To the design office,

We equip product photographers and museums, and they ask us for a stand that photographs an object in 3D with five cameras at once. We expect to sell about 100 a year.

The cameras sit on a quarter circle of 800 mm radius, from level to straight down in equal steps, all aimed at one point. The object, up to 500 × 500 × 400 mm, stands on our own turntable, which puts its middle 440 mm above the floor. Each place carries a camera of up to 2 kg on a 1/4-20 screw, in landscape or portrait. Each camera must shift at least 25 mm either way horizontally. All camera settings are made by hand, without tools or motors.

The stand is rolled from room to room. Packed, it may measure 1.65 m long, 1.2 m wide and 1.65 m high, and weigh 120 kg. A door sill can push up with 350 N under any one wheel. Studio floors fall by up to 10 mm per metre. During a shoot, someone leaning with 200 N on the far end must not tip it over.

It takes one standard mains cord (IEC 60320 C14 inlet), 230 V and 70 W, and one USB 3.0 cable (type B) from the computer. Each camera needs mains for its own adapter, a USB port and a 2.5 mm shutter jack. Users open the housings by hand to reach their plugs, so nothing live may be within reach without a tool. Any one camera place must come off with its wiring, also without tools.

Your shop and its suppliers cover what any equipment maker has: moulding, casting, welding, sheet metal, machining, printed parts, stock sections, springs, coatings, electronics assembly and catalogue hardware.

Please send us a proposal.

The designer's answer:

**What the circle asks for**

Steps of 22.5° on an 800 mm radius put the cameras 438, 744, 1,004, 1,177 and 1,238 mm above the floor while the stand is on its castors. The top one hangs over the object's middle, more than 800 mm from any upright behind the level camera. Allowing 40 N for a camera with its bracket, that is a long, lightly loaded overhang. The hard cases are the 200 N lean at its end and the 350 N sill.

**Five straight arms, not a ring**

A curved rail follows the circle directly, but a slotted section must then be rolled without pinching its slots, and its upper end still needs holding. Five straight arms from one column need no bending.

The two top cameras differ in height by 800 × (1 − sin 67.5°) = 61 mm, so 60 mm square profile just stacks. I set the pitch at 60.5 mm. The arms are 300 to 1,065 mm long. Each has two slots a side for fittings and a hollow core for cables. The column is 100 × 100 profile, 1,100 mm long.

**Holding an arm by hand screws**

An arm could bolt to the column's face, but a long one would then have a single support. Instead each passes through a window in the column and butts on a 10 mm plate behind, so the front face can hold it a second time. Four M6 hand screws draw it in, and two dowels stop it rolling.

On the second arm, 40 N at 279 mm is 11 N m, or 124 N on each upper screw, 45 mm above the arm's lower edge. Fingers give about 400 N (0.5 N m / (0.2 × 6 mm)). The top arm asks 41 N m, or 450 N a screw, before its own weight. Its upper two screws are therefore M6 clamping levers, and the top pair also passes a plate on the column's front, whose window carries the fourth arm; the top arm settles on the fourth's outer end. The third arm has a front plate too.

**Keeping the weight behind the front wheels**

I estimate the loaded centre of gravity 108 mm in front of the column's axis. The front castors swivel at 210 mm and touch the floor at 178 mm at worst, so the stand rolls without leaning on its legs.

The deck decides this. At 590 × 800 × 10 mm it weighs 37 kg in steel and 13 kg in aluminium. Taking 24 kg away, 50 mm behind the column, moves the centre of gravity of the loaded stand, 110 kg, to (110 × 108 + 24 × 50) / 86 = 152 mm and leaves only 26 mm. Steel also takes the flange's M14 threads directly. Under the deck is a frame of 30 × 30 rails and corner posts.

**Legs that fold twice**

On the base feet alone, 215 mm forward, a stand of 1,080 N tips at 1,080 × 107 / 803 = 144 N on the arm's end. That fails the 200 N lean, so two outriggers open forward and outward. Their feet then stand 692 mm forward and about 1.8 m apart, and tipping needs 1,080 × 584 / 326 = 1,930 N, more than the legs' pivots would carry.

A single link of that reach, folded back, makes the stand 1.7 m long. Folded forward, its castor sits 603 mm from the pivot, and the sill asks 211 N m. Two links fold beside the base, with the castor 403 mm from the elbow: 141 N m, or 152 N m with the wheel trailing forward.

I rate each pivot at 200 N m, to be proved by test. It is a milled C45 fork and knuckle on a 12 mm shoulder bolt, locked by a drop pin every 45°. Four M4 screws in the link's corners carry the bending at the knuckle: 350 N × 395 mm / (2 × 26.1 mm) = 2.6 kN each at the sill. They are class 12.9.

**Setting a camera**

From the arm outward there are five settings:

- A carriage slides ±30 mm along the arm, locked by a flat lever.
- A 6 mm stainless tongue turns through 90° on it.
- A knee slides 60 mm along the tongue and grips a shelf.
- A bought two-way head, rated at 3 kg, tilts.
- The same head folds to portrait.

The tongue's M8 lever at 5 N m clamps with 3.1 kN. With friction of 0.15 at 15 mm radius it holds 7 N m. A camera and bracket, 40 N together and 100 mm off the pivot, ask 4 N m.

The shelf carries each lens over the deck's centre line, 195 mm from the arms' axes.

**Mains behind a second cover**

One system box on the deck holds the inlet, switch, terminal block, 5 V supply, seven-port USB hub and trigger board. Each arm carries a camera box with an outlet, a USB port and a shutter jack.

The outer lids have hand screws, so every mains terminal and single core lies under a second, earthed steel cover that needs a key. Interlocked lids would also protect the user, but would cut the power each time a plug is reached.

Three leads run through each arm and down behind the column in hook-and-loop ties. The mains plug is 19.4 mm across its corners and passes the rear plate's 21.5 mm bushing.

**Making a hundred a year**

At this number no piece pays for a mould or a die.

- Profiles are stock sections, sawn, drilled and tapped. The column's windows are milled half way from each side.
- Boxes and covers are 1.2 mm sheet, laser-cut and folded, so openings cost no tooling.
- The deck and castor plates are laser-cut and tapped.
- Forks and knuckles are milled. A casting would need a pattern and the same boring afterwards.
- Castors, feet, heads, levers and connectors are bought.

**Assembly and service**

The frame comes first, then castors, feet and deck, then legs, system box and column. Each arm is wired on the bench and slid in through its window. Carriages and heads follow, then the plugs, ties and lids.

To remove an arm, take off the system box's lid, unplug three leads, open the ties and undo four hand screws, two of which are levers on the top arm.

**Check against the brief**

- **Circle, steps and height:** met for lenses up to 38 mm above the camera's base; a higher one sits above its pivot by the difference. That stays open: I ask the buyer for the highest lens in use, which would need a lower head. The centre is at 438 mm, and the feet raise it the last 2 mm.
- **Object:** met. Its corners turn within 406 mm of the aiming point, about half the radius.
- **2 kg per camera:** the head's rating and the tongue's clamp suffice; the top arm's levers and hand screws, under the 200 N lean too, and the arms' sag are to be tested. Each head has the 1/4-20 screw, and every camera setting is locked by a lever or knob, without motors.
- **Portrait:** met, with a drawback. Folding the head moves a lens 38 mm above its platform by 76 mm sideways and 32 mm down. The knee recovers the height. All five shift sideways alike, so the turntable must be moved over. Whether it can be is a question to the buyer; cameras in mixed positions would need shelves with 76 mm of travel to share one aiming point.
- **25 mm shift, by hand:** met, 30 mm each way for each camera alone. The top two brackets can touch if both are shifted fully toward each other. With the shelves lowered for a lens at 38 mm, the top knee meets the loop on the fourth tongue after 54 mm, where 50 are asked. Tongues 20 mm longer at their upper ends would let them meet after 32 mm.
- **Packed size:** met, within 1.65 × 1.2 × 1.65 m. It is 1.47 m long at full shift, 1.09 m wide with the leg castors trailing outward, and 1.44 m high with the top head's handle upright.
- **120 kg:** met. The pieces add up to about 99 kg, within a budget of 100 kg.
- **Sill, 350 N:** 152 N m against a 200 N m rating; to be tested. The fork's cheeks are only 5 mm thick.
- **Uneven floor:** met. The base's diagonal asks 9.1 mm, and clearing the castor of a leg opened uphill asks 6.4 mm more, 15.5 mm in all. The base feet lift 25 mm on M16 × 90 studs, with 24 mm of thread left in the posts; studs 10 mm shorter would miss by half a millimetre. Fully raised, a stud reaches 76 mm into its post, so the posts are tapped 80 mm deep.
- **200 N lean:** met for tipping, as long as the base feet carry the stand's weight. If the legs' feet lift the front ones, it is missed for strength: the lean asks over 250 N m of each leg's pivot at the base, which is rated at 200. A stronger fork, its fastening to the rail, and a knuckle with more than its M4 screws have to be worked out for that. The whole leg must be tested under it: the elbow, 512 mm from the foot instead of 714 mm, gets about 180 N m of its 200 if both legs share alike. The arms stand 195 mm to one side and load the nearer leg more, so the stronger pivot has to be worked out for the elbows too. The load reaches the top front plate's window as roughly 2.5 kN, held by the friction of four M6 screws; to be tested.
- **230 V, 70 W:** missed on paper if everything draws fully. Five 12 W adapters and 10 W at 5 V are 70 W before conversion losses. The real draw is to be measured. At 85% efficiency it would be 82 W. Would a rating of 90 W suit the buyer?
- **Connections:** met, with one C14 inlet, one type B port, and an outlet, a USB port and a jack for each camera. Data to the two top cameras is open: their USB leads are about 2.7 and 2.3 m long, and with a camera's own lead of 1 m pass the 3 m usual for USB 3.0. A repeater has to be worked out for each.
- **Live parts:** met for mains terminals and single mains cores, which lie under the inner covers. The camera outlets have shutters, and the adapters Europlugs, whose pins are sleeved; open outlets and bare blades could leave live metal within reach as an adapter is drawn. The outlets' openings, and the pins of a half-drawn adapter, are to be tested with a finger probe. An adapter of the buyer's own needs sleeved pins too.
- **Tool-free removal of any one place:** missed for the fourth. Its box meets the top arm's box on the way out, so the top arm must come off first, also by hand. It rests on the fourth as well, so I ask the buyer whether these two may come off together. The third's bracket passes under the fourth's with as little as 2 mm to spare, and is better turned aside.
- **100 a year:** met, without moulds or dies.

The top arm leans on its neighbour, and I estimate up to 650 N on each of its upper screws, more than fingers reliably give. That is why these two are M6 clamping levers: 2 N m / (0.2 × 6 mm) = 1.7 kN.

The weakest spots are the legs' pivots, at the base and at the elbows. The model that follows doesn't have the stronger ones yet, and they hold up its release.

design.py (build123d, millimetres) builds the pieces and their assembly, and ends with product, the parts list, where each made piece names the folder of its shop programs. Part 1 of 3:

FILE: design.py
"""Five-camera 3D photography stand (). Every axis is set by hand and then clamped or pinned."""
import math
from collections import namedtuple

from build123d import *


# ---------------------------------------------------------------- profiles
Slot = namedtuple("Slot", "opening lip width shoulder depth floor")
SLOT_30 = Slot(6.3, 2.2, 14, 6, 10.5, 5.5)  # 30 series T-slot
SLOT_50 = Slot(8.3, 4, 18, 9, 15, 8)  # 50 series T-slot
RAIL, RAIL_R = 30, 2
ARM, ARM_R = 60, 3
COLUMN, COLUMN_R, COLUMN_PITCH = 100, 3, 50
CORE_M6, CORE_M12, CORE_M16 = 5, 10.2, 14  # screw ports at tap-drill size
VOID_60 = ((0, 10.5), (18.4, 10.5), (23.3, 5.8), (27.5, 5.8))  # half of one leg of the cross-shaped void
VOID_100 = ((0, 16), (34, 16), (39.5, 12), (46, 12))
CORNER_VOID_30, CORNER_VOID_50 = (3.3, 3.9), (9, 8.5)  # diameter, distance from the faces; the small ones are M4 screw ports
POST_BOSS, POST_WALL, POST_WEB = 11.5, 2.5, 5
CAP_T, COLUMN_CAP_T, CAP_PEG, PEG_GRIP = 3, 4, 8, 0.2
BARREL_D, BARREL_AT, BARREL_DEPTH, ANCHOR_D = 11, 15, 22, 4.8  # anchor connector of the 30 series
CLEAR = {2.5: 2.9, 3: 3.4, 4: 4.5, 5: 5.5, 6: 6.6, 8: 8.2, 12: 13.5, 14: 15.5, 16: 17.5}  # clearance holes
PITCH = {2.5: 0.45, 3: 0.5, 4: 0.7, 5: 0.8, 6: 1, 8: 1.25, 10: 1.5, 12: 1.75, 14: 2, 16: 2}
SINK = {6: 13.44, 12: 26.88}  # ISO 10642 heads
CBORE_D, CBORE_H = 11, 6.5  # ISO 4762 M6 heads
M4_DEPTH, M6_DEPTH, M12_DEPTH, M16_DEPTH = 13, 20, 34, 80  # tapped lengths in the screw ports
NUT_L, NUT_H, NUT_WEB, DOUBLE_NUT, DOUBLE_NUT_PITCH = 14, 6, (5.8, 1.8), 48, 34  # slot nuts of the 30 series
DOWEL_D, DOWEL_L, DOWEL_PRESS, DOWEL_PLAY = 6, 20, 0.03, 0.1  # dowels are pressed down onto the floor of a reamed hole
EDGE = 0.5  # chamfers and lead-ins

# ---------------------------------------------------------------- base
DECK_L, DECK_W, DECK_T, DECK_X = 590, 800, 10, 50
POST, POST_H = 60, 95
DECK_SCREW_AT = 75  # from the post's axis along each rail
CASTOR_H, WHEEL_D, WHEEL_W, TRAIL, CASTOR_T = 82, 63, 24, 32, 2
CASTOR_TOP, CASTOR_HOLES = (70, 52), (55, 40)
CASTOR_PLATE, CASTOR_PLATE_R, PLATE_T = (165, 100), 10, 6
CASTOR_LOBE = (66, 170)  # the plate's leg under the long rail
REAR_CASTOR_AT = (97, 25)  # from the post's axis
FRONT_CASTOR_AT = (5, 100)
POST_SCREWS, LONG_RAIL_SCREWS, SHORT_RAIL_NUT = ((15, -15), (-15, 15)), ((-15, 60), (-15, 100)), (92, -15)
CASTOR_PLATE_SCREWS = (*POST_SCREWS, *LONG_RAIL_SCREWS, *[(SHORT_RAIL_NUT[0] + side * DOUBLE_NUT_PITCH / 2, SHORT_RAIL_NUT[1]) for side in (-1, 1)])
CASTOR_TURNS = (0, 45, -90, 0, -82, -62)  # where the wheels trail: four base castors, two tip castors
FOOT_D, FOOT_PAD_H, FOOT_HEX_TOP, BASE_FOOT_H, TIP_FOOT_H = 60, 32, 47, 137, 157
LOCK_NUT_H, BASE_FOOT_LIFT, TIP_FOOT_LIFT = 8, 14, 10  # the feet are screwed up, and the stand rolls on its castors
FRAME_Z = CASTOR_H + PLATE_T
DECK_Z = FRAME_Z + POST_H + DECK_T
LOWER_Z, UPPER_Z = FRAME_Z + RAIL / 2, FRAME_Z + POST_H - RAIL / 2
SHORT_RAIL, LONG_RAIL, CROSS_RAIL = DECK_L - 2 * POST, DECK_W - 2 * POST, DECK_W - 2 * RAIL

# ---------------------------------------------------------------- outriggers
ROOT_X, ELBOW_X, TIP_X = -155, 45, -467
FORK_R, FORK_BACK, FORK_GAP, FORK_CLEAR, FORK_LEAD_IN = 30, 33, 20, 0.2, 1.5
FORK_KEY = (6.2, 2)  # width and height of the key that carries the leg's moment into the profile's slot
PIVOT_D, BEARING_D, BEARING_L, BEARING_FLANGE, BEARING_PRESS = 12, 14, 9, 1, 0.06  # flanged plain bearings
INDEX_R, INDEX_D, INDEX_STEP = 22.5, 7.2, 45
BLADE_T, KNUCKLE_FLANGE, KNUCKLE_L = 17.8, 35, 40
NECK_T, NECK_X = 14, 12  # the blade is thinned for the heads of the four corner screws
TAB_W, TAB_H, TAB_L = 6, 4, 4  # tabs that clock the knuckle in the link's slots
ANCHOR_THREAD = 10
SHORT_LINK, LONG_LINK = ELBOW_X + FORK_R - ROOT_X - KNUCKLE_L, 440
PIN_D, PIN_STEM_D, PIN_STEM_H, PIN_THREAD, PIN_RELIEF, PIN_LIFT = 6.9, 10, 16, 10.5, (3, 1.5), 32
KNOB_D, KNOB_T, KNOB_HUB_D, KNOB_H = 34, 6, 12, 15
KNOB_M, KNOB_CORE, KNOB_THREAD, KNOB_DRILL = 4, 3.3, 11.5, 13
TIP_PLATE, TIP_NOSE, TIP_CASTOR_X, TIP_SCREWS = (160, 60), 15, 109, (50, 128)
TALL_NUT_AF, TALL_NUT_H, TALL_NUT_SPIGOT = 27, 50, (20, 4)

# ---------------------------------------------------------------- column and arms
COLUMN_Y, COLUMN_H = -195, 1100
FLANGE, FLANGE_T, FLANGE_R, FLANGE_BOLTS = 190, 12, 10, 150
FLANGE_DOWELS, FLANGE_DOWEL_SEAT = [(side * FLANGE_BOLTS / 2, 0) for side in (-1, 1)], 10
RADIUS, CENTRE_X, CENTRE_Z = 800, -968, 438  # the cameras' quarter circle
ELEVATIONS = (0, 22.5, 45, 67.5, 90)
ARM_LENGTHS = (300, 322, 505, 805, 1065)
WINDOW_PLAY, WINDOW_R = 3, 7  # the arms pass through the column
GUIDE_PLAY = 1  # a front plate is pushed up in its slots until its window carries the arm
ARM_GAP = 0.5  # between the roots of the two top arms, for profiles up to 0.3 over size; the top arm settles on the fourth's outer end
ARM_PITCH = ARM + ARM_GAP
ARM_PLATE_T, ARM_PLATE_H, TOP_PLATE_H, PLATE_SCREW_INSET = 10, 120, 190, 13
SIDE_HOLE_D, SIDE_HOLES = 5, (210, 492, 764, 943, 1012)
PLATE_DOWEL, PLATE_DOWEL_SEAT, ARM_DOWEL_DEPTH = (4, 14), 8, 8  # they set a rear plate's height, and keep its arm from rolling
BUSHING_D, BUSHING_BORE, BUSHING_FLANGE = 25, 21.5, 28  # in the rear plates; the mains plug is 19.4 across its corners
CABLE_WAY, CLAMP_D = 19, 18  # from an arm into its box; the USB plug is 16.6 across its corners
WIRE_D, WIRE_R, WIRE_HOLE = 3, 4.5, 3.1
TIE_LOOP_SPAN, TIE_LOOP_H, TIE_LOOP_SEAT, TIE_LOOP_INSET = 32, 11, 8, 6
TIE_RADII, TIE_T, TIE_W, TIE_SLANT = (19, 18, 16, 14, 21), 2, 10, 35  # four up the column, one at the system box
COLUMN_Z = DECK_Z + FLANGE_T
ARM_Z = [CENTRE_Z + round(RADIUS * math.sin(math.radians(e))) for e in ELEVATIONS]
ARM_Z[3] = ARM_Z[4] - ARM_PITCH  # the two top arms share their window and plates
PIVOT_X = [CENTRE_X + round(RADIUS * math.cos(math.radians(e))) for e in ELEVATIONS]
PLATE_Z = [*ARM_Z[:3], ARM_Z[4] - ARM_PITCH / 2]
PLATE_H = [ARM_PLATE_H] * 3 + [TOP_PLATE_H]
PLATE_ARMS = (1, 1, 1, 2)
STACK_H = {1: ARM, 2: ARM + ARM_PITCH}  # over one arm, and over the pair
WINDOW_H = [STACK_H[arms] for arms in PLATE_ARMS]

# ---------------------------------------------------------------- camera stations (x toward the object, y along the tongue, z away from the arm)
CARRIAGE, CARRIAGE_T, CARRIAGE_R, CARRIAGE_X = (90, 56), 10, 5, -15
CARRIAGE_BOSS, CARRIAGE_H, RIB, RIB_GAP = 44, 26, (70, 6, 1.5), NUT_L + 0.4  # the gap takes the web of the trim lever's nut along
TRIM_LEVER_AT, TRIM_LEVER, TRIM_LEVER_SEAT = (-38, RAIL / 2), (45, 12), (13, 2)  # reach and height: it swings behind the tongue and its slide nut
TRIM, STOP_HEAD, GROOVE, STOP_AT = 30, 10, (10.4, 6.5), (CARRIAGE_X, -RAIL / 2)
DOWEL_SEAT, DOWEL_R, ARC_SLOT_W = 15, 16.5, 6.6  # a dowel ends the bracket's swing
TONGUE_W, TONGUE_T, TONGUE_TOP, TONGUE_BOTTOM = 50, 6, 130, 122
TONGUE_EYE, TONGUE_SLOT_W, UPPER_SLOT = 20, 15, (25, 79)
STOP_LOOP_SPAN, STOP_LOOP_H = 43, 11
SHELF_TRAVEL = (-115, -55)  # height of the shelf's top on the tongue
SHELF_AT = (-97, -110, -90, -90, -90)
KNEE_T, KNEE_SIDE = 20, ((21, 80), (24, 76), (27, 15), (27, -8), (10, -35), (9, -43))
KNEE_NOTCH, KNEE_NOTCH_Y = 27, 36  # two horns pass the angle lever; their length keeps the knee from cocking when it is lifted by the head
KEY, KEY_Y, KNEE_KEY_H = (14.6, 30), 20, 5
KNEE_SLIT, KNEE_LEVER_Y, KNEE_SEAT_X, KNEE_PLAY, KNEE_WINDOW_R = 3, -29, 9, 0.1, 3
SLIDE_NUT, SLIDE_NUT_T, TENON, TENON_PLAY = 24, 5, (10, 18, 4), 0.2
SHELF_W, SHELF_T, SHELF_NOSE, SHELF_CHAMFER, SHELF_SLOT = 40, 12, 24, 3, (10, 30)  # a camera in portrait hangs past the nose
HEAD_SCREW_D, HEAD_SCREW_PITCH, CAMERA_SCREW_D = 9.525, 1.5875, 6.35  # ISO 1222: 3/8-16 and 1/4-20 UNC
DRUM_Z, DRUM_R, HINGE_Y, HINGE_Z, HINGE_R, PLATFORM_Z = 32, 20, 22, 61, 7, 77
HANDLE_ANGLE, HANDLE_OFFSET, HANDLE_L, GRIP = 42, 16, 205, (19, 74)
TILT_RANGE = (-17, 90)
HEAD_AT = -COLUMN_Y - ARM / 2 - CARRIAGE_H - TONGUE_T  # puts every lens over the deck's centre line
SHELF_L = HEAD_AT + SHELF_NOSE
LOWER_SLOT = (SHELF_TRAVEL[0] + KEY_Y - KEY[1] / 2, SHELF_TRAVEL[1] + KEY_Y + KEY[1] / 2)

# ---------------------------------------------------------------- sheet-metal boxes
SHEET_T, BEND_R, SEAM, RELIEF, LIP, LID_INSET, CLINCH_HOLE = 1.2, 1.2, 0.2, 0.5, 16, 8, 5.4
BOX = (202, 136, 82)
BOX_X = (-170, -172, -302, -603, -886)
BOX_SCREW_X, BOX_CABLE_X, BOX_STUD = (-60, 16), 78, (45, -24)
BOW_D, BOW_SPAN, BOW_H, BOW_AT = 4, 45, 11, (31, 50)
LEAD_NOTCH, GROMMET_LIP = (24, 16), 2  # the camera's leads leave here
COVER_GAP = 0.8  # between an inner cover and its box's walls
BRACKET_X, BRACKET_FOOT, BRACKET_W, BRACKET_H, BRACKET_STUD = 30, 25, 100, 70, (15, 30)
OUTLET, OUTLET_Z, OUTLET_DEPTH = (34, 34), 40, 26
USB_CUTOUT, USB_DEPTH, JACK_D, JACK_DEPTH, PORT_Y, PORT_Z = (18, 12), 24, 6, 14, 32, 40
CLAMP_H = 14
SYSTEM_BOX, SYSTEM_AT = (500, 200, 128), (230, 125)
SYSTEM_SCREWS, SPACER = (400, 120), (15, 6)  # the spacers lift the box over the deck's screw heads
PANEL_Z, INLET_Y, INLET, INLET_SCREWS, INLET_DEPTH = 32, -63, (28, 31), 40, 30  # IEC 60320 C14
ENTRY_Y, ENTRY_Z, ENTRY, ENTRY_DEPTH = 35, 76, (46, 46), 8  # the mains and USB leads go in here, above the bow that they are tied to
USB_Y, SPARE_Z, UPLINK_CUTOUT = 70, 62, (18, 18)  # in the far end, the spare port over the uplink
SWITCH_AT, SWITCH, SWITCH_DEPTH = (-190, 90), (30, 22), 24
JACK_X, JACK_Z = [-150 + 35 * k for k in range(5)], 50
STANDOFF_D, STANDOFF_H, SYSTEM_STUD = 4.2, 8, (-205, -42)
COVER_Y, COVER_H, COVER_FOOT, COVER_STUD = -30, 108, 20, (30, -10)
COVER_SCREWS, COVER_BUSHING = [(x, COVER_Y + 12) for x in (-215, 0, 215)], (165, 56, 10)  # the 5 V leads' way: x, z, diameter
SOCKET_X, SOCKET, SOCKET_DEPTH = [-140 + 26 * k for k in range(5)], (16, 22), 20  # the branches' mains sockets, level with the entry
MAINS_PLUG, MAINS_NOSE = (12, 18, 28), (9, 15, 12)
HUB_AT, HUB, HUB_PORTS = (115, 32), (170, 45, 25), [-66 + 22 * k for k in range(7)]
BLOCK_AT, BLOCK, BLOCK_WAYS = (-80, -66), (130, 30, 28), [-56 + 16 * k for k in range(8)]
SUPPLY_AT, SUPPLY = (90, -60), (80, 40, 29)
EAR, EAR_T, PLUG_H, LUG_T, LUG_L = 12, 2, 24, 0.8, 14  # ears, plugs and ring terminals
BOARD_AT, BOARD, BOARD_T = (-80, 56), (180, 60), 1.6
BOARD_HOLES = [(x, y) for x in (-85, 0, 85) for y in (-25, 25)]
BOARD_HEADER_Y, BOARD_USB_AT = 14, (76, -12)
BEND_OUT = BEND_R + SHEET_T

# ---------------------------------------------------------------- harness
MAINS_D, USB_D, SHUTTER_D, CORE_D = 6.5, 4.5, 3, 2.5  # H05VV-F 3G1.0, USB 3.0, shutter lead, single cores of 1.0 mm2
LEAD_OFFSETS, LEAD_SQUEEZE = ((2.6, 0), (-2.6, -2.1), (-1.7, 2.2)), 0.5  # mains, USB and shutter lead across one branch; what a clamp takes off their diameters
EXIT_X, EXIT_DROP, PASSING = 65, 32, (84, 9)  # where a branch turns down behind its arm, and where the top one passes the fourth
LANES = (((79, 0), (85, 11), (85, -11), (96, -6), (96, 6)), ((79, 0), (85, -11), (95, -4), (87, 10)), ((79, 0), (88, -7), (88, 7)), ((79, -4), (82, 7)))  # the branches in each tie
PORT_OF = (2, 0, 1, 3, 4)  # the socket, port and jack that each branch takes
SLACK = (120, -187, 573)  # the top branch stands off between the two lowest ties
TRUNK = ((88, -195, 384), (92, -202, 272), (130, -230, 212), (190, -224, 212))  # the loop on the deck
TRUNK_RISE = 65  # degrees at which it climbs past the bow to the entry

MIN, MAX = (Align.CENTER, Align.CENTER, Align.MIN), (Align.CENTER, Align.CENTER, Align.MAX)
X, Y, Z = Vector(1, 0, 0), Vector(0, 1, 0), Vector(0, 0, 1)


def grid(dx, dy):
    """The four corners of a dx by dy pattern about the origin."""
    return [(sx * dx / 2, sy * dy / 2) for sx in (-1, 1) for sy in (-1, 1)]


def both_sides(half):
    """An outline from its half above the x axis."""
    return [*half, *[(x, -y) for x, y in reversed(half)]]


def polar(radius, angle):
    return radius * math.cos(math.radians(angle)), radius * math.sin(math.radians(angle))


def frame(origin, z, y=None):
    """A place with its z axis along z and its y axis along y."""
    return Location(Plane(origin, z_dir=z) if y is None else Plane(origin, x_dir=Vector(y).cross(Vector(z)), z_dir=z))


def drilled(d, depth, bore=None):
    """Solid of a drilled hole with its 118 degree point, entering at the origin along -z; bore: (diameter, depth) of its thread."""
    mouth = [(bore[0] / 2, 0), (bore[0] / 2, -bore[1]), (d / 2, -bore[1])] if bore else [(d / 2, 0)]
    with BuildPart() as hole:
        with BuildSketch(Plane.XZ):
            Polygon((0, 0), *mouth, (d / 2, -depth), (0, -depth - 0.3 * d), align=None)
        revolve(axis=Axis.Z)
    return hole.part


def dowel_hole(d):
    """Radii of the hole that slips over a dowel, and of its lead-in."""
    return (d + DOWEL_PLAY) / 2, (d + DOWEL_PLAY) / 2 + EDGE


def dowel_seat(d):
    """Radii of the reamed hole that a dowel is pressed into, and of its lead-in."""
    return (d - DOWEL_PRESS) / 2, d / 2 + EDGE


def rims(part, radius, z=None):
    """The circular edges of that radius, at that height if one is given."""
    return [e for e in part.edges().filter_by(GeomType.CIRCLE) if abs(e.radius - radius) < 1e-3 and (z is None or abs(e.arc_center.Z - z) < 1e-3)]


# ================================================================ extruded profiles
def slot_outline(s):
    return both_sides([(1, s.opening / 2), (-s.lip, s.opening / 2), (-s.lip, s.width / 2), (-s.shoulder, s.width / 2), (-s.depth, s.floor / 2)])


def corner_ports(size):
    return grid(*[size - 2 * CORNER_VOID_30[1]] * 2)


def rail_section():
    with BuildSketch() as section:
        RectangleRounded(RAIL, RAIL, RAIL_R)
        with PolarLocations(RAIL / 2, 4):
            Polygon(*slot_outline(SLOT_30), align=None, mode=Mode.SUBTRACT)
        Circle(CORE_M6 / 2, mode=Mode.SUBTRACT)
        with Locations(*corner_ports(RAIL)):
            Circle(CORNER_VOID_30[0] / 2, mode=Mode.SUBTRACT)
    return section.sketch


def double_section(size, radius, slot, core, void, corner_void):
    """A square profile with two slots a side, four screw ports and a cross-shaped void."""
    with BuildSketch() as section:
        RectangleRounded(size, size, radius)
        with PolarLocations(size / 2, 4), Locations((0, -size / 4), (0, size / 4)):
            Polygon(*slot_outline(slot), align=None, mode=Mode.SUBTRACT)
        with PolarLocations(0, 4):
            Polygon(*both_sides(void), align=None, mode=Mode.SUBTRACT)
        with Locations(*grid(size / 2, size / 2)):
            Circle(core / 2, mode=Mode.SUBTRACT)
        with Locations(*grid(*[size - 2 * corner_void[1]] * 2)):
            Circle(corner_void[0] / 2, mode=Mode.SUBTRACT)
    return section.sketch


def arm_section():
    return double_section(ARM, ARM_R, SLOT_30, CORE_M6, VOID_60, CORNER_VOID_30)


def column_section():
    return double_section(COLUMN, COLUMN_R, SLOT_50, CORE_M12, VOID_100, CORNER_VOID_50)


def post_section():
    """Quarter-round corner profile; the foot screws into its middle."""
    half, side = POST / 2, RAIL / 2
    with BuildSketch() as hollow:
        Circle(half - POST_WALL)
        Circle(POST_BOSS, mode=Mode.SUBTRACT)
        with Locations((POST_WEB, POST_WEB)):
            Rectangle(POST, POST, align=Align.MAX, mode=Mode.INTERSECT)
    with BuildSketch() as section:
        Rectangle(POST, POST)
        fillet(section.vertices().sort_by(Axis((0, 0, 0), (1, 1, 0)))[0], half)
        fillet([v for v in section.vertices() if abs(v.X) + abs(v.Y) > POST - 1], RAIL_R)
        with Locations(*[Location((x, y, 0), turn) for x, y, turn in ((half, -side, 0), (half, side, 0), (side, half, 90), (-side, half, 90), (-half, side, 180), (side, -half, 270))]):
            Polygon(*slot_outline(SLOT_30), align=None, mode=Mode.SUBTRACT)
        with PolarLocations(0, 2, angular_range=180):
            Polygon(*both_sides([(POST_BOSS + 1, VOID_60[0][1]), *VOID_60[1:]]), align=None, mode=Mode.SUBTRACT)
        add(hollow.sketch, mode=Mode.SUBTRACT)
        Circle(CORE_M16 / 2, mode=Mode.SUBTRACT)
        with Locations((side, -side), (-side, side), (side, side)):
            Circle(CORE_M6 / 2, mode=Mode.SUBTRACT)
        corner = half - CORNER_VOID_30[1]
        with Locations((corner, -corner), (-corner, corner), (corner, corner)):
            Circle(CORNER_VOID_30[0] / 2, mode=Mode.SUBTRACT)
    return section.sketch


def make_post():
    with BuildPart() as post:
        extrude(post_section(), POST_H)
        with Locations(*POST_SCREWS):
            Cylinder(3, M6_DEPTH, align=MIN, mode=Mode.SUBTRACT)
            with Locations((0, 0, POST_H)):
                Cylinder(3, M6_DEPTH, align=MAX, mode=Mode.SUBTRACT)
        Cylinder(8, M16_DEPTH, align=MIN, mode=Mode.SUBTRACT)
    return post.part


def barrel_seats(length, ends):
    return (BARREL_AT, length - BARREL_AT)[:ends]


def anchored_rail(length, ends):
    """30 x 30 profile along z, cross-drilled from +y for an anchor connector at one end or both."""
    with BuildPart() as rail:
        extrude(rail_section(), length)
        with Locations(*[frame((0, RAIL / 2, z), Y) for z in barrel_seats(length, ends)]):
            add(drilled(BARREL_D, BARREL_DEPTH), mode=Mode.SUBTRACT)
    return rail.part


def make_short_rail():
    return anchored_rail(SHORT_RAIL, 2)


def make_long_rail():
    return anchored_rail(LONG_RAIL, 2)


def make_cross_rail():
    return anchored_rail(CROSS_RAIL, 2)


def leg_link(length):
    """Besides the connector in its core, four screws in its corner ports hold the knuckle: they carry the bending."""
    with BuildPart() as profile:
        add(anchored_rail(length, 1))
        with Locations(*corner_ports(RAIL)):
            Cylinder(2, M4_DEPTH, align=MIN, mode=Mode.SUBTRACT)
    return profile.part


def make_short_link():
    return leg_link(SHORT_LINK)


def make_long_link():
    return leg_link(LONG_LINK)


def plate_dowels(height):
    """On a rear plate's centre line, level with its screws."""
    return [(0, side * (height / 2 - PLATE_SCREW_INSET)) for side in (-1, 1)]


ARM_DOWELS = corner_ports(ARM)[::3]  # two opposite corners
COLUMN_DOWEL_Z = [z + y - COLUMN_Z for z, height in zip(PLATE_Z, PLATE_H) for _, y in plate_dowels(height)]


def make_column():
    with BuildPart() as column:
        extrude(column_section(), COLUMN_H)
        with BuildSketch(Plane.YZ):
            for z, height in zip(PLATE_Z, WINDOW_H):
                with Locations((0, z - COLUMN_Z)):
                    RectangleRounded(ARM + WINDOW_PLAY, height + WINDOW_PLAY, WINDOW_R)
        extrude(amount=COLUMN, both=True, mode=Mode.SUBTRACT)
        with Locations(*[frame((0, -COLUMN / 2, z), -Y) for z in SIDE_HOLES]):
            Cylinder(SIDE_HOLE_D / 2, 2 * SLOT_50.lip, align=MAX, mode=Mode.SUBTRACT)
        with Locations(*[frame((COLUMN / 2, 0, z), X) for z in COLUMN_DOWEL_Z]):
            CounterSinkHole(*dowel_hole(PLATE_DOWEL[0]), 2 * SLOT_50.lip, counter_sink_angle=90)
        with Locations(*grid(COLUMN_PITCH, COLUMN_PITCH)):
            Cylinder(6, M12_DEPTH, align=MIN, mode=Mode.SUBTRACT)
    return column.part


def cable_hole(k):
    """Along arm k from its root, on the box side."""
    return COLUMN / 2 - BOX_X[k] - BOX_CABLE_X


def make_arm(k):
    with BuildPart() as arm:
        extrude(arm_section(), ARM_LENGTHS[k])
        with Locations(*grid(RAIL, RAIL)):
            Cylinder(3, M6_DEPTH, align=MIN, mode=Mode.SUBTRACT)
        with Locations(*[frame((x, y, 0), -Z) for x, y in ARM_DOWELS]):
            CounterSinkHole(*dowel_hole(PLATE_DOWEL[0]), ARM_DOWEL_DEPTH, counter_sink_angle=90)
        with Locations(frame((0, ARM / 2, cable_hole(k)), Y)):
            Cylinder(CABLE_WAY / 2, SLOT_30.depth, align=MAX, mode=Mode.SUBTRACT)
    return arm.part


# ================================================================ base plates
def deck_screws():
    """Four screws at each corner, from the deck's middle: two in the post, two in the rails."""
    offsets = (*POST_SCREWS, (DECK_SCREW_AT, -RAIL / 2), (-RAIL / 2, DECK_SCREW_AT))
    return [(x - math.copysign(1, x) * dx, y - math.copysign(1, y) * dy) for x, y in grid(DECK_L - POST, DECK_W - POST) for dx, dy in offsets]


BOLTS, DECK_DOWELS = ([(x - DECK_X, y + COLUMN_Y) for x, y in points] for points in (grid(FLANGE_BOLTS, FLANGE_BOLTS), FLANGE_DOWELS))
SYSTEM_TAPS = [(SYSTEM_AT[0] - DECK_X + x, SYSTEM_AT[1] + y) for x, y in grid(*SYSTEM_SCREWS[::-1])]
CASTOR_TAPS = grid(*CASTOR_HOLES)
PLATE_TAPS = [(at[0] + x, at[1] + y) for at, holes in ((REAR_CASTOR_AT, CASTOR_HOLES), (FRONT_CASTOR_AT, CASTOR_HOLES[::-1])) for x, y in grid(*holes)]


def make_deck():
    """Steel plate in a silver coat: it takes the column's M14 threads, and carries its moment to the frame."""
    with BuildPart() as deck:
        with BuildSketch():
            RectangleRounded(DECK_L, DECK_W, POST / 2)
        extrude(amount=DECK_T)
        chamfer(deck.edges().group_by(Axis.Z)[-1], 2 * EDGE)
        with Locations(*deck_screws()):
            Hole(CLEAR[6] / 2)
        with Locations(*BOLTS):
            Hole(7)
        with Locations(*[(x, y, DECK_T) for x, y in DECK_DOWELS]):
            CounterSinkHole(*dowel_hole(DOWEL_D), counter_sink_angle=90)
        with Locations(*SYSTEM_TAPS):
            Hole(2.5)
    return deck.part


def castor_plate(hand):
    """Corner plate under a post and two rails, tapped for a front or a rear castor; hand is 1 or -1."""
    with BuildPart() as plate:
        with BuildSketch() as outline:
            with Locations((-POST / 2, -POST / 2)):
                Rectangle(*CASTOR_PLATE, align=Align.MIN)
                Rectangle(*CASTOR_LOBE, align=Align.MIN)
            outer, *others = outline.vertices().sort_by(Axis((0, 0, 0), (1, 1, 0)))
            fillet(outer, POST / 2)
            fillet([v for v in outline.vertices() if any((Vector(v) - Vector(o)).length < 1e-3 for o in others)], CASTOR_PLATE_R)
        extrude(amount=PLATE_T)
        Hole(CLEAR[16] / 2)
        with Locations(*PLATE_TAPS):
            Hole(2.5)
        with Locations(*[frame((x, y, 0), -Z) for x, y in CASTOR_PLATE_SCREWS]):
            CounterSinkHole(CLEAR[6] / 2, SINK[6] / 2, counter_sink_angle=90)
        if hand < 0:
            mirror(about=Plane.YZ, mode=Mode.REPLACE)
    return plate.part


def make_castor_plate_left():
    return castor_plate(1)


def make_castor_plate_right():
    return castor_plate(-1)


# ================================================================ outriggers
INDEX_HOLES = [polar(INDEX_R, -angle) for angle in range(0, 181, INDEX_STEP)]
FORK_WEB = RAIL / 2 + FORK_CLEAR  # the knuckle's flank meets the web at both ends of its swing


def make_fork():
    """Index fork: its back lies on a rail at +y and is keyed into the slot; the pivot is the z axis."""
    with BuildPart() as fork:
        with BuildSketch():
            Circle(FORK_R)
            Rectangle(2 * FORK_R, FORK_BACK, align=(Align.CENTER, Align.MIN))
        extrude(amount=RAIL / 2, both=True)
        with Locations((0, FORK_BACK)):
            Box(2 * FORK_R, FORK_KEY[1], FORK_KEY[0], align=(Align.CENTER, Align.MIN, Align.CENTER))
        chamfer(fork.edges().filter_by(Axis.X).group_by(Axis.Y)[-1], EDGE)
        with BuildSketch(Plane.YZ):
            Polygon(*both_sides([(FORK_WEB, FORK_GAP / 2), (FORK_LEAD_IN - FORK_R, FORK_GAP / 2), (-FORK_R - 1, FORK_GAP / 2 + FORK_LEAD_IN + 1)]), align=None)
        extrude(amount=2 * FORK_R, both=True, mode=Mode.SUBTRACT)
        Hole(PIVOT_D / 2)
        with Locations(*INDEX_HOLES):
            Hole(INDEX_D / 2)
        chamfer([e for z in (-RAIL / 2, RAIL / 2) for r in (PIVOT_D / 2, INDEX_D / 2) for e in rims(fork, r, z)], EDGE)
        with Locations(*[frame((x * DOUBLE_NUT_PITCH / 2, FORK_WEB, 0), -Y) for x in (-1, 1)]):
            CounterBoreHole(CLEAR[6] / 2, CBORE_D / 2, CBORE_H, FORK_BACK)
    return fork.part


def make_knuckle():
    """Blade that turns in a fork; the link butts on its flange at +x."""
    with BuildPart() as knuckle:
        with BuildSketch():
            Circle(RAIL / 2)
            Rectangle(KNUCKLE_FLANGE, RAIL, align=(Align.MIN, Align.CENTER))
        extrude(amount=BLADE_T / 2, both=True)
        with Locations(*[(NECK_X, 0, side * (NECK_T + BLADE_T) / 2) for side in (-1, 1)]):
            Box(KNUCKLE_L, 2 * RAIL, BLADE_T, align=(Align.MIN, Align.CENTER, Align.CENTER), mode=Mode.SUBTRACT)
        with BuildSketch(Plane.YZ.offset(KNUCKLE_FLANGE)):
            Rectangle(RAIL, RAIL)
            with Locations(*corner_ports(RAIL)):
                Circle(CLEAR[4] / 2, mode=Mode.SUBTRACT)
        extrude(amount=KNUCKLE_L - KNUCKLE_FLANGE)
        with BuildSketch(Plane.YZ.offset(KNUCKLE_L)):
            with GridLocations(0, RAIL - TAB_H, 1, 2):
                Rectangle(TAB_W, TAB_H)
        extrude(amount=TAB_L)
        Hole(BEARING_D / 2)
        with Locations((INDEX_R, 0)):
            Hole(INDEX_D / 2)
        chamfer(rims(knuckle, BEARING_D / 2), EDGE)
        with Locations(frame((KNUCKLE_L, 0, 0), X)):
            add(drilled(CORE_M6, ANCHOR_THREAD + 1.6, (6, ANCHOR_THREAD)), mode=Mode.SUBTRACT)
    return knuckle.part


def make_index_pin():
    """Its shoulder rests on the fork at z = 0."""
    with BuildPart() as pin:
        Cylinder(PIN_D / 2, RAIL, align=MAX)
        chamfer(rims(pin, PIN_D / 2, -RAIL), 2 * EDGE)
        Cylinder(PIN_STEM_D / 2, PIN_STEM_H, align=MIN)
        fillet(rims(pin, PIN_D / 2, 0), EDGE)
        with Locations((0, 0, PIN_STEM_H)):
            Cylinder(PIN_RELIEF[0] / 2, PIN_RELIEF[1], align=MIN)
        with Locations((0, 0, PIN_STEM_H + PIN_THREAD)):
            Cylinder(KNOB_M / 2, PIN_THREAD - PIN_RELIEF[1], align=MAX)
        chamfer(rims(pin, KNOB_M / 2, PIN_STEM_H + PIN_THREAD), EDGE)
    return pin.part


def make_pin_knob():
    with BuildPart() as knob:
        Cylinder(KNOB_HUB_D / 2, KNOB_H, align=MIN)
        with Locations((0, 0, KNOB_H)):
            Cylinder(KNOB_D / 2, KNOB_T, align=MAX)
        chamfer(rims(knob, KNOB_D / 2), EDGE)
        with Locations(frame((0, 0, 0), -Z)):
            add(drilled(KNOB_CORE, KNOB_DRILL, (KNOB_M, KNOB_THREAD)), mode=Mode.SUBTRACT)
    return knob.part


def make_tip_plate():
    """The foot's axis is z; the link lies on top."""
    with BuildPart() as plate:
        with BuildSketch():
            with Locations((-TIP_NOSE, 0)):
                RectangleRounded(*TIP_PLATE, ARM_R, align=(Align.MIN, Align.CENTER))
        extrude(amount=PLATE_T)
        Hole(TALL_NUT_SPIGOT[0] / 2 + 0.1)
        with Locations((TIP_CASTOR_X, 0)), Locations(*CASTOR_TAPS):
            Hole(2.5)
        with Locations(*[frame((x, 0, 0), -Z) for x in TIP_SCREWS]):
            CounterSinkHole(CLEAR[6] / 2, SINK[6] / 2, counter_sink_angle=90)
    return plate.part


def make_tall_nut():
    with BuildPart() as nut:
        with BuildSketch():
            RegularPolygon(TALL_NUT_AF / 2, 6, major_radius=False)
        extrude(amount=TALL_NUT_H)
        with Locations((0, 0, TALL_NUT_H)):
            Cone(TALL_NUT_AF / 2 + TALL_NUT_H, TALL_NUT_AF / 2, TALL_NUT_H, align=MAX, mode=Mode.INTERSECT)
        Cylinder(TALL_NUT_SPIGOT[0] / 2, TALL_NUT_SPIGOT[1], align=MAX)
        chamfer(rims(nut, TALL_NUT_SPIGOT[0] / 2, -TALL_NUT_SPIGOT[1]), EDGE)
        Hole(8)
    return nut.part


# ================================================================ column plates
def make_flange():
    with BuildPart() as flange:
        with BuildSketch():
            RectangleRounded(FLANGE, FLANGE, FLANGE_R)
        extrude(amount=FLANGE_T)
        chamfer(flange.edges().group_by(Axis.Z)[-1], 2 * EDGE)
        with Locations(*grid(FLANGE_BOLTS, FLANGE_BOLTS)):
            Hole(CLEAR[14] / 2)
        with Locations(*[frame((x, y, 0), -Z) for x, y in FLANGE_DOWELS]):
            CounterSinkHole(*dowel_seat(DOWEL_D), FLANGE_DOWEL_SEAT, counter_sink_angle=90)
        with Locations(*[frame((x, y, 0), -Z) for x, y in grid(COLUMN_PITCH, COLUMN_PITCH)]):
            CounterSinkHole(CLEAR[12] / 2, SINK[12] / 2, counter_sink_angle=90)
    return flange.part


def plate_screws(height):
    return grid(COLUMN_PITCH, height - 2 * PLATE_SCREW_INSET)


def arm_axes(arms):
    return [(0, ARM_PITCH * (k - (arms - 1) / 2)) for k in range(arms)]


def rear_dowels(height, arms):
    """Two for the column, and two for each arm."""
    return plate_dowels(height) + [(x, y + v) for _, v in arm_axes(arms) for x, y in ARM_DOWELS]


def tie_loop_holes(height):
    return [(side * TIE_LOOP_SPAN / 2, TIE_LOOP_INSET - height / 2) for side in (-1, 1)]


def arm_plate(height):
    with BuildPart() as plate:
        Box(COLUMN, height, ARM_PLATE_T, align=MIN)
        chamfer(plate.edges().group_by(Axis.Z)[-1], EDGE)
        with Locations(*[(x, y, ARM_PLATE_T) for x, y in plate_screws(height)]):
            CounterBoreHole(CLEAR[6] / 2, CBORE_D / 2, CBORE_H)
    return plate.part


def rear_plate(height, arms):
    """The arms butt on it over two dowels each, and are drawn against it by the hand screws."""
    with BuildPart() as plate:
        add(arm_plate(height))
        with Locations(*arm_axes(arms)):
            Hole(BUSHING_D / 2)
            with Locations(*grid(RAIL, RAIL)):
                Hole(CLEAR[6] / 2)
        chamfer(rims(plate, BUSHING_D / 2, ARM_PLATE_T), EDGE)
        with Locations(*tie_loop_holes(height)):
            Hole(WIRE_HOLE / 2)
        with Locations(*[frame((x, y, 0), -Z) for x, y in rear_dowels(height, arms)]):
            CounterSinkHole(*dowel_seat(PLATE_DOWEL[0]), PLATE_DOWEL_SEAT, counter_sink_angle=90)
    return plate.part


def front_plate(height, arms):
    """Its window carries the long arms' moment."""
    with BuildPart() as plate:
        add(arm_plate(height))
        with BuildSketch():
            RectangleRounded(ARM + GUIDE_PLAY, STACK_H[arms] + GUIDE_PLAY, ARM_R)
        extrude(amount=ARM_PLATE_T, mode=Mode.SUBTRACT)
        chamfer(plate.faces().sort_by(Axis.Z)[-1].inner_wires().sort_by(SortBy.LENGTH)[-1].edges(), EDGE)
    return plate.part


def make_rear_plate():
    return rear_plate(ARM_PLATE_H, 1)


def make_top_rear_plate():
    return rear_plate(TOP_PLATE_H, 2)


def make_front_plate():
    return front_plate(ARM_PLATE_H, 1)


def make_top_front_plate():
    return front_plate(TOP_PLATE_H, 2)


def wire_loop(span, height, seat, d=WIRE_D, radius=WIRE_R):
    """U of round wire in the xz plane; its legs reach seat below z = 0."""
    with BuildPart() as loop:
        with BuildLine(Plane.XZ):
            FilletPolyline((-span / 2, -seat), (-span / 2, height), (span / 2, height), (span / 2, -seat), radius=radius)
        with BuildSketch(Plane.XY.offset(-seat)):
            with Locations((-span / 2, 0)):
                Circle(d / 2)
        sweep()
    return loop.part


def make_tie_loop():
    return wire_loop(TIE_LOOP_SPAN, TIE_LOOP_H, TIE_LOOP_SEAT)


def make_stop_loop():
    return wire_loop(STOP_LOOP_SPAN, STOP_LOOP_H, TONGUE_T)


# ================================================================ camera bracket
DOWEL_AT = polar(DOWEL_R, -45)
KNEE_OUTLINE = [*KNEE_SIDE, *[(-x, y) for x, y in reversed(KNEE_SIDE)]]
EYE_Y = TONGUE_TOP - TONGUE_W / 2


def make_carriage():
    """Slides on the arm, guided by its rib and locked by the trim lever; the stop screw's head runs in its groove. The tongue is clamped on its boss."""
    with BuildPart() as carriage:
        with BuildSketch():
            with Locations((CARRIAGE_X, 0)):
                RectangleRounded(*CARRIAGE, CARRIAGE_R)
        extrude(amount=CARRIAGE_T)
        Cylinder(CARRIAGE_BOSS / 2, CARRIAGE_H, align=MIN)
        with Locations((CARRIAGE_X - CARRIAGE[0] / 2, RAIL / 2)):
            Box(*RIB, align=(Align.MIN, Align.CENTER, Align.MAX))
        with Locations(TRIM_LEVER_AT):
            Box(RIB_GAP, *RIB[1:], align=MAX, mode=Mode.SUBTRACT)
        with BuildSketch():
            with Locations(STOP_AT):
                SlotOverall(2 * TRIM + STOP_HEAD, GROOVE[0])
        extrude(amount=GROOVE[1], mode=Mode.SUBTRACT)
        Hole(4)
        with Locations((*TRIM_LEVER_AT, CARRIAGE_T)):
            CounterBoreHole(CLEAR[6] / 2, TRIM_LEVER_SEAT[0] / 2, TRIM_LEVER_SEAT[1])
        with Locations((*DOWEL_AT, CARRIAGE_H)):
            CounterSinkHole(*dowel_seat(DOWEL_D), DOWEL_SEAT, counter_sink_angle=90)
        chamfer(rims(carriage, CARRIAGE_BOSS / 2, CARRIAGE_H), EDGE)
    return carriage.part


def make_tongue():
    with BuildPart() as tongue:
        with BuildSketch():
            with Locations((0, (TONGUE_TOP - TONGUE_BOTTOM) / 2)):
                SlotOverall(TONGUE_TOP + TONGUE_BOTTOM, TONGUE_W, rotation=90)
            for start, end in (UPPER_SLOT, LOWER_SLOT):
                with Locations((0, (start + end) / 2)):
                    SlotOverall(end - start, TONGUE_SLOT_W, rotation=90, mode=Mode.SUBTRACT)
            with BuildLine(mode=Mode.PRIVATE) as swing:
                CenterArc((0, 0), DOWEL_R, -45, 90)
            SlotArc(swing.edge(), ARC_SLOT_W, mode=Mode.SUBTRACT)
        extrude(amount=TONGUE_T)
        Hole(CLEAR[8] / 2)
        with Locations((0, EYE_Y)):
            Hole(TONGUE_EYE / 2)
            with GridLocations(STOP_LOOP_SPAN, 0, 2, 1):
                Hole(WIRE_HOLE / 2)
    return tongue.part


def make_knee():
    """Slides on the tongue by its key, and grips the shelf in its slit window. The shelf's top is y = 0."""
    with BuildPart() as knee:
        with BuildSketch():
            Polygon(*KNEE_OUTLINE, align=None)
            with Locations((0, KNEE_SIDE[0][1])):
                SlotOverall(2 * (KNEE_SIDE[0][1] - KNEE_NOTCH_Y), KNEE_NOTCH, rotation=90, mode=Mode.SUBTRACT)
            with Locations((0, -SHELF_T / 2)):
                RectangleRounded(SHELF_W + KNEE_PLAY, SHELF_T + KNEE_PLAY, KNEE_WINDOW_R, mode=Mode.SUBTRACT)
                Rectangle(KNEE_SLIT, SHELF_W, align=(Align.CENTER, Align.MAX), mode=Mode.SUBTRACT)
        extrude(amount=KNEE_T)
        with BuildSketch():
            with Locations((0, KEY_Y)):
                SlotOverall(KEY[1], KEY[0], rotation=90)
        extrude(amount=-KNEE_KEY_H)
        with BuildSketch(Plane.XY.offset(-KNEE_KEY_H)):
            with Locations((0, KEY_Y)):
                SlotOverall(TENON[1] + TENON_PLAY, TENON[0] + TENON_PLAY, rotation=90)
        extrude(amount=TENON[2], mode=Mode.SUBTRACT)
        with Locations((0, KEY_Y)):
            Hole(CLEAR[6] / 2)
        with Locations(frame((0, KNEE_LEVER_Y, KNEE_T / 2), -X)):
            Hole(3)
            Cylinder(CLEAR[6] / 2, SHELF_W, align=MIN, mode=Mode.SUBTRACT)
            with Locations((0, 0, KNEE_SEAT_X)):
                Cylinder(CBORE_D / 2, SHELF_W, align=MIN, mode=Mode.SUBTRACT)
    return knee.part


def make_slide_nut():
    """Bears on the tongue's back at z = 0; its tenon sits in the knee's key."""
    with BuildPart() as nut:
        with BuildSketch():
            RectangleRounded(SLIDE_NUT, SLIDE_NUT, ARM_R)
        extrude(amount=-SLIDE_NUT_T)
        with BuildSketch():
            SlotOverall(TENON[1], TENON[0], rotation=90)
        extrude(amount=TENON[2])
        Hole(3)
    return nut.part


def make_shelf():
    """Along y from the tongue; its top is z = 0."""
    with BuildPart() as shelf:
        with BuildSketch():
            Rectangle(SHELF_W, SHELF_L - SHELF_W / 2, align=(Align.CENTER, Align.MIN))
            with Locations((0, SHELF_L - SHELF_W / 2)):
                Circle(SHELF_W / 2)
        extrude(amount=-SHELF_T)
        levels = shelf.edges().group_by(Axis.Z)
        chamfer(levels[0] + levels[-1], SHELF_CHAMFER)
        with BuildSketch():
            with Locations((0, HEAD_AT)):
                SlotOverall(SHELF_SLOT[1], SHELF_SLOT[0], rotation=90)
        extrude(amount=-SHELF_T, mode=Mode.SUBTRACT)
    return shelf.part


# ================================================================ boxes
def lid_screws(size):
    return grid(size[0] - 2 * LID_INSET, size[1] - 2 * LID_INSET)


def tray(length, width, height):
    """Folded tray: two long walls with return lips for the lid's screws, two end walls that close the corners."""
    side, inner = Align.CENTER, 2 * SHEET_T
    with BuildPart() as box:
        with BuildSketch(Plane.YZ) as channel:
            RectangleRounded(width, height, BEND_OUT, align=(side, Align.MIN))
            with Locations((0, SHEET_T)):
                RectangleRounded(width - inner, height - inner, BEND_R, align=(side, Align.MIN), mode=Mode.SUBTRACT)
                Rectangle(width - 2 * LIP, height, align=(side, Align.MIN), mode=Mode.SUBTRACT)
        extrude(amount=length / 2 - BEND_OUT, both=True)
        with BuildSketch(Plane.YZ):
            add(channel.sketch_local)
            Rectangle(width, 2 * (BEND_OUT + RELIEF), mode=Mode.SUBTRACT)
        extrude(amount=length / 2 - SHEET_T - SEAM, both=True)
        with BuildSketch(Plane.XZ):
            RectangleRounded(length, 2 * height, BEND_OUT, align=(side, Align.MIN))
            with Locations((0, SHEET_T)):
                RectangleRounded(length - inner, 2 * height, BEND_R, align=(side, Align.MIN), mode=Mode.SUBTRACT)
            Rectangle(length, height, align=(side, Align.MIN), mode=Mode.INTERSECT)
        extrude(amount=width / 2 - BEND_OUT, both=True)
        with Locations(*[(x * (length - SHEET_T) / 2, 0, height) for x in (-1, 1)]):
            Box(SHEET_T, width, height - BEND_OUT - RELIEF, align=MAX)
        with Locations(*[(x, y, height) for x, y in lid_screws((length, width))]):
            Hole(CLINCH_HOLE / 2, 2 * SHEET_T)
    return box.part


BOX_SCREWS = [(x, y * RAIL / 2) for x in BOX_SCREW_X for y in (-1, 1)]
BOW_SCREWS = [(BOW_AT[0] + y * BOW_SPAN / 2, BOW_AT[1]) for y in (-1, 1)]


def make_camera_box():
    """The floor lies on the arm; -x is the outer end."""
    with BuildPart() as box:
        add(tray(*BOX))
        with BuildSketch():
            for d, centres in ((CLEAR[6], BOX_SCREWS), (CLAMP_D, [(BOX_CABLE_X, 0)]), (4, [BOX_STUD])):
                with Locations(*centres):
                    Circle(d / 2)
        extrude(amount=SHEET_T, mode=Mode.SUBTRACT)
        with BuildSketch(Plane.YZ.offset(-BOX[0] / 2)):
            with Locations(*BOW_SCREWS):
                Circle(CLEAR[2.5] / 2)
            with Locations((0, BOX[2])):
                RectangleRounded(LEAD_NOTCH[0], 2 * LEAD_NOTCH[1], CARRIAGE_R)
        extrude(amount=SHEET_T, mode=Mode.SUBTRACT)
    return box.part


def lid(size):
    with BuildPart() as cover:
        with BuildSketch():
            RectangleRounded(size[0], size[1], BEND_R)
            with Locations(*lid_screws(size)):
                Circle(CLEAR[4] / 2, mode=Mode.SUBTRACT)
        extrude(amount=SHEET_T)
    return cover.part


def make_camera_lid():
    return lid(BOX)


def make_system_lid():
    return lid(SYSTEM_BOX)


def inner_cover(width, depth, height, foot, stud, sides=False):
    """Earthed cover over a box's mains bay. Its wall's face is x = 0, its top runs to +x, and its foot is screwed to the floor at -x."""
    with BuildPart() as cover:
        with BuildSketch(Plane.XZ) as section:
            Polygon((-foot, 0), (SHEET_T, 0), (SHEET_T, height - SHEET_T), (depth, height - SHEET_T), (depth, height), (0, height), (0, SHEET_T), (-foot, SHEET_T), align=None)
            for radius, corners in ((BEND_OUT, ((SHEET_T, 0), (0, height))), (BEND_R, ((0, SHEET_T), (SHEET_T, height - SHEET_T)))):
                fillet([v for v in section.vertices() if any((Vector(v) - Vector(corner)).length < 1e-3 for corner in corners)], radius)
        extrude(amount=width / 2 - BEND_OUT * sides, both=True)
        if sides:
            with BuildSketch(Plane.YZ.offset(BEND_OUT)):
                RectangleRounded(width, 2 * height, BEND_OUT)
                RectangleRounded(width - 2 * SHEET_T, 2 * (height - SHEET_T), BEND_R, mode=Mode.SUBTRACT)
                with Locations((0, COVER_GAP)):
                    Rectangle(2 * width, 2 * height, align=(Align.CENTER, Align.MAX), mode=Mode.SUBTRACT)
            extrude(amount=depth - BEND_OUT)
        with Locations(stud):
            Hole(2)
    return cover.part


def make_socket_bracket():
    """Carries a camera box's sockets, and shuts their backs in against the box's inner end."""
    with BuildPart() as bracket:
        add(inner_cover(BRACKET_W, BOX[0] / 2 - SHEET_T - COVER_GAP - BRACKET_X, BRACKET_H, BRACKET_FOOT, BRACKET_STUD, sides=True))
        with Locations(*[(x - BRACKET_X, y) for x, y in BOX_SCREWS[2:]]):
            Hole(CLEAR[6] / 2)
        with BuildSketch(Plane.YZ), Locations((0, -SHEET_T)):
            with Locations((0, OUTLET_Z)):
                Rectangle(*OUTLET)
            with Locations((-PORT_Y, PORT_Z)):
                Rectangle(*USB_CUTOUT)
            with Locations((PORT_Y, PORT_Z)):
                Circle(JACK_D / 2 + SEAM)
        extrude(amount=SHEET_T, mode=Mode.SUBTRACT)
    return bracket.part

def make_mains_cover():
    """Runs from end to end of the system box, over inlet, switch, block and supply; the branches plug into its wall."""
    length, width = (size - 2 * (SHEET_T + COVER_GAP) for size in SYSTEM_BOX[:2])
    with BuildPart() as cover:
        add(inner_cover(length - 2 * BEND_R, width / 2 + COVER_Y, COVER_H, COVER_FOOT, COVER_STUD))
        with Locations(*[(COVER_Y - y, x) for x, y in COVER_SCREWS]):
            Hole(CLEAR[4] / 2)
        with BuildSketch(Plane.YZ), Locations((0, -SHEET_T)):
            with Locations(*[(x, ENTRY_Z) for x in SOCKET_X]):
                Rectangle(*SOCKET)
            with Locations(COVER_BUSHING[:2]):
                Circle(COVER_BUSHING[2] / 2)
        extrude(amount=SHEET_T, mode=Mode.SUBTRACT)
    return cover.part


def ears(at, size):
    return [(at[0] + side * (size[0] + EAR) / 2, at[1]) for side in (-1, 1)]


UNIT_SCREWS = [*ears(HUB_AT, HUB), *ears(BLOCK_AT, BLOCK), *ears(SUPPLY_AT, SUPPLY)]
BOARD_SCREWS = [(BOARD_AT[0] + x, BOARD_AT[1] + y) for x, y in BOARD_HOLES]
ENTRY_BOW_SCREWS = [(ENTRY_Y + y * BOW_SPAN / 2, PANEL_Z) for y in (-1, 1)]


def make_system_box():
    """The inlet and the harness's entry are in the -x end, the USB ports in the other; the shutter jacks are in the +y wall, the switch in the -y wall."""
    length, width, _ = SYSTEM_BOX
    with BuildPart() as box:
        add(tray(*SYSTEM_BOX))
        with BuildSketch():
            for d, centres in ((CLEAR[5], grid(*SYSTEM_SCREWS)), (STANDOFF_D, UNIT_SCREWS + BOARD_SCREWS), (4, [SYSTEM_STUD]), (CLINCH_HOLE, COVER_SCREWS)):
                with Locations(*centres):
                    Circle(d / 2)
        extrude(amount=SHEET_T, mode=Mode.SUBTRACT)
        with BuildSketch(Plane.YZ.offset(-length / 2)):
            with Locations((INLET_Y, PANEL_Z)):
                Rectangle(INLET[0] + 2 * SEAM, INLET[1] + 2 * SEAM)
                with GridLocations(INLET_SCREWS, 0, 2, 1):
                    Circle(CLEAR[3] / 2)
            with Locations((ENTRY_Y, ENTRY_Z)):
                Rectangle(*ENTRY)
            with Locations(*ENTRY_BOW_SCREWS):
                Circle(CLEAR[2.5] / 2)
        extrude(amount=SHEET_T, mode=Mode.SUBTRACT)
        with BuildSketch(Plane.YZ.offset(length / 2)):
            for size, z in ((UPLINK_CUTOUT, PANEL_Z), (USB_CUTOUT, SPARE_Z)):
                with Locations((USB_Y, z)):
                    Rectangle(*size)
        extrude(amount=-SHEET_T, mode=Mode.SUBTRACT)
        with BuildSketch(Plane.XZ.offset(-width / 2)):
            with Locations(*[(x, JACK_Z) for x in JACK_X]):
                Circle(JACK_D / 2 + SEAM)
        extrude(amount=SHEET_T, mode=Mode.SUBTRACT)
        with BuildSketch(Plane.XZ.offset(width / 2)):
            with Locations(SWITCH_AT):
                Rectangle(*SWITCH)
        extrude(amount=-SHEET_T, mode=Mode.SUBTRACT)
    return box.part


def make_trigger_board():
    """USB processor and ten optocouplers: focus and release for five cameras."""
    with BuildPart() as board:
        with BuildSketch():
            RectangleRounded(*BOARD, RAIL_R)
            with Locations(*BOARD_HOLES):
                Circle(1.6, mode=Mode.SUBTRACT)
        extrude(amount=BOARD_T)
    return board.part


# ================================================================ standard fasteners
def hex_socket(af, top, depth):
    with BuildPart() as socket:
        with BuildSketch(Plane.XY.offset(top)):
            RegularPolygon(af / 2, 6, major_radius=False)
        extrude(amount=-depth)
    return socket.part


def make_cap_screw(d, length):
    """ISO 4762."""
    head, key = {2.5: (4.5, 2), 3: (5.5, 2.5), 4: (7, 3), 6: (10, 5), 14: (21, 12)}[d]
    with BuildPart() as screw:
        Cylinder(head / 2, d, align=MIN)
        chamfer(rims(screw, head / 2, d), d / 12)
        Cylinder(d / 2, length, align=MAX)
        add(hex_socket(key, d, 0.55 * d), mode=Mode.SUBTRACT)
    return screw.part


def make_button_screw(d, length):
    """ISO 7380."""
    head, height, key = {3: (5.7, 1.65, 2), 4: (7.6, 2.2, 2.5), 5: (9.5, 2.75, 3), 6: (10.5, 3.3, 4)}[d]
    with BuildPart() as screw:
        with BuildSketch(Plane.XZ):
            with BuildLine():
                Polyline((head / 4, height), (0, height), (0, -length), (d / 2, -length), (d / 2, 0), (head / 2, 0), (head / 2, 0.15 * height))
                RadiusArc((head / 2, 0.15 * height), (head / 4, height), -0.6 * head)
            make_face()
        revolve(axis=Axis.Z)
        add(hex_socket(key, height, 0.6 * height), mode=Mode.SUBTRACT)
    return screw.part


def make_countersunk_screw(d, length):
    """ISO 10642."""
    with BuildPart() as screw:
        Cone(d / 2, SINK[d] / 2, (SINK[d] - d) / 2, align=MAX)
        Cylinder(d / 2, length, align=MAX)
        add(hex_socket(2 * d / 3, 0, 0.4 * d), mode=Mode.SUBTRACT)
    return screw.part


def make_set_screw(d, length):
    """ISO 4026."""
    with BuildPart() as screw:
        Cylinder(d / 2, length, align=MAX)
        add(hex_socket(d / 2, 0, 0.6 * d), mode=Mode.SUBTRACT)
    return screw.part


def make_nut(d, af, height):
    with BuildPart() as nut:
        with BuildSketch():
            RegularPolygon(af / 2, 6, major_radius=False)
            Circle(d / 2, mode=Mode.SUBTRACT)
        extrude(amount=height)
    return nut.part


def make_lock_nut(d, af, height, collar):
    """ISO 7040, with its nylon ring."""
    with BuildPart() as nut:
        add(make_nut(d, af, height))
        with Locations((0, 0, height)):
            Cone(0.47 * af, 0.4 * af, collar, align=MIN)
        Hole(d / 2)
    return nut.part


def make_washer(bore, outside, thickness, split=0):
    with BuildPart() as washer:
        with BuildSketch():
            Circle(outside / 2)
            Circle(bore / 2, mode=Mode.SUBTRACT)
            if split:
                Rectangle(outside, split, align=(Align.MIN, Align.CENTER), mode=Mode.SUBTRACT)
        extrude(amount=thickness)
    return washer.part


def make_pin(d, length):
    with BuildPart() as pin:
        Cylinder(d / 2, length, align=MIN)
        chamfer(pin.edges().filter_by(GeomType.CIRCLE).sort_by(Axis.Z)[-1], d / 10)
    return pin.part


def make_dowel(d, length):
    with BuildPart() as dowel:
        Cylinder(d / 2, length, align=MIN)
        chamfer(dowel.edges().filter_by(GeomType.CIRCLE), d / 10)
    return dowel.part


def make_flanged_sleeve(bore, d, length, flange, flange_h):
    """Clinch nut, plain bearing or cable bushing: the flange stands on z = 0, the sleeve goes down."""
    with BuildPart() as sleeve:
        Cylinder(flange / 2, flange_h, align=MIN)
        Cylinder(d / 2, length, align=MAX)
        Hole(bore / 2)
    return sleeve.part


def make_slot_nut(slot, length, height, holes=(0,), web=False):
    """M6 slide-in nut, along x, under the lips of a slot whose face is z = 0; a guide web stands up between the lips."""
    # The sprung ball in its back, which keeps it where it is pushed, isn't drawn
    wide = slot.width / 2 - 0.3
    with BuildPart() as nut:
        with BuildSketch(Plane.YZ):
            Polygon(*[(y, z) for z, y in both_sides([(-slot.lip, wide), (0.2 - slot.shoulder, wide), (-slot.lip - height, wide - 1.2 * (slot.lip + height - slot.shoulder))])], align=None)
        extrude(amount=length / 2, both=True)
        if web:
            with Locations((0, 0, -slot.lip)):
                Box(length, *NUT_WEB, align=MIN)
        with Locations(*[(x, 0) for x in holes]):
            Hole(3)
    return nut.part


def make_anchor(threaded=False):
    """Anchor of a profile connector, from the rail's end face into its core: with a head for a T-slot, or with an M6 end."""
    # The cone seat by which the set screw draws it in is left plain
    with BuildPart() as anchor:
        Cylinder(ANCHOR_D / 2, BARREL_AT + 9, align=MIN)
        if threaded:
            Cylinder(3, ANCHOR_THREAD - 1.5, align=MAX)
        else:
            Cylinder(ANCHOR_D / 2, SLOT_30.lip, align=MAX)
            with Locations((0, 0, -SLOT_30.lip)):
                Cylinder(6.25, 2.6, align=MAX)
    return anchor.part


def make_barrel():
    """Cross piece of the connector, in the anchor's frame; its set screw draws the anchor in."""
    with BuildPart() as barrel:
        with Locations(frame((0, RAIL / 2 - BARREL_DEPTH, BARREL_AT), Y)):
            Cylinder(BARREL_D / 2 - 0.04, BARREL_DEPTH - 1, align=MIN)
        with Locations(frame((0, 0, BARREL_AT), Y)):
            Cylinder(3, RAIL, align=MIN, mode=Mode.SUBTRACT)
        Hole(CORE_M6 / 2)
    return barrel.part


def make_pivot_bolt():
    with BuildPart() as bolt:
        Cylinder(9, 2.5, align=MIN)
        Cylinder(PIVOT_D / 2 - 0.02, RAIL, align=MAX)
        Cylinder(5, RAIL + 15, align=MAX)
        add(hex_socket(6, 2.5, 4), mode=Mode.SUBTRACT)
    return bolt.part


def make_hand_screw(d, length, head, height, flutes=12):
    """Fluted knob on a stud; it bears on z = 0."""
    with BuildPart() as screw:
        Cylinder(min(0.42 * head, d + 1), height, align=MIN)
        with BuildSketch(Plane.XY.offset(height / 4)):
            Circle(head / 2)
            with PolarLocations(head / 2 + 0.35 * head / flutes, flutes):
                Circle(0.9 * head / flutes, mode=Mode.SUBTRACT)
        extrude(amount=0.75 * height)
        Cylinder(d / 2, length, align=MAX)
    return screw.part


def make_clamp_lever(d, length, reach):
    """Adjustable clamping lever: collar on z = 0, handle toward +x."""
    collar, hub, height = d + 4, 2.2 * d, 4 * d
    with BuildPart() as lever:
        Cylinder(d / 2, length, align=MAX)
        Cylinder(collar / 2, height / 2, align=MIN)
        with Locations((0, 0, height / 2)):
            Cone(hub / 2, 0.42 * hub, height / 2, align=MIN)
        with BuildSketch(Plane.XZ):
            Polygon((0, 0.6 * height), (reach, 0.6 * height + 0.3 * reach), (reach, 0.8 * height + 0.3 * reach), (0, 0.95 * height), align=None)
        extrude(amount=0.65 * d, both=True)
    return lever.part


def make_flat_lever(d, length, reach, height):
    """Low adjustable clamping lever: collar on z = 0, handle toward +x."""
    with BuildPart() as lever:
        Cylinder(d / 2, length, align=MAX)
        Cylinder(d, height, align=MIN)
        with BuildSketch(Plane.XY.offset(height)):
            Circle(d + 2)
            with Locations((reach / 2, 0)):
                SlotOverall(reach, 2 * d - 2)
        extrude(amount=-height / 2)
    return lever.part
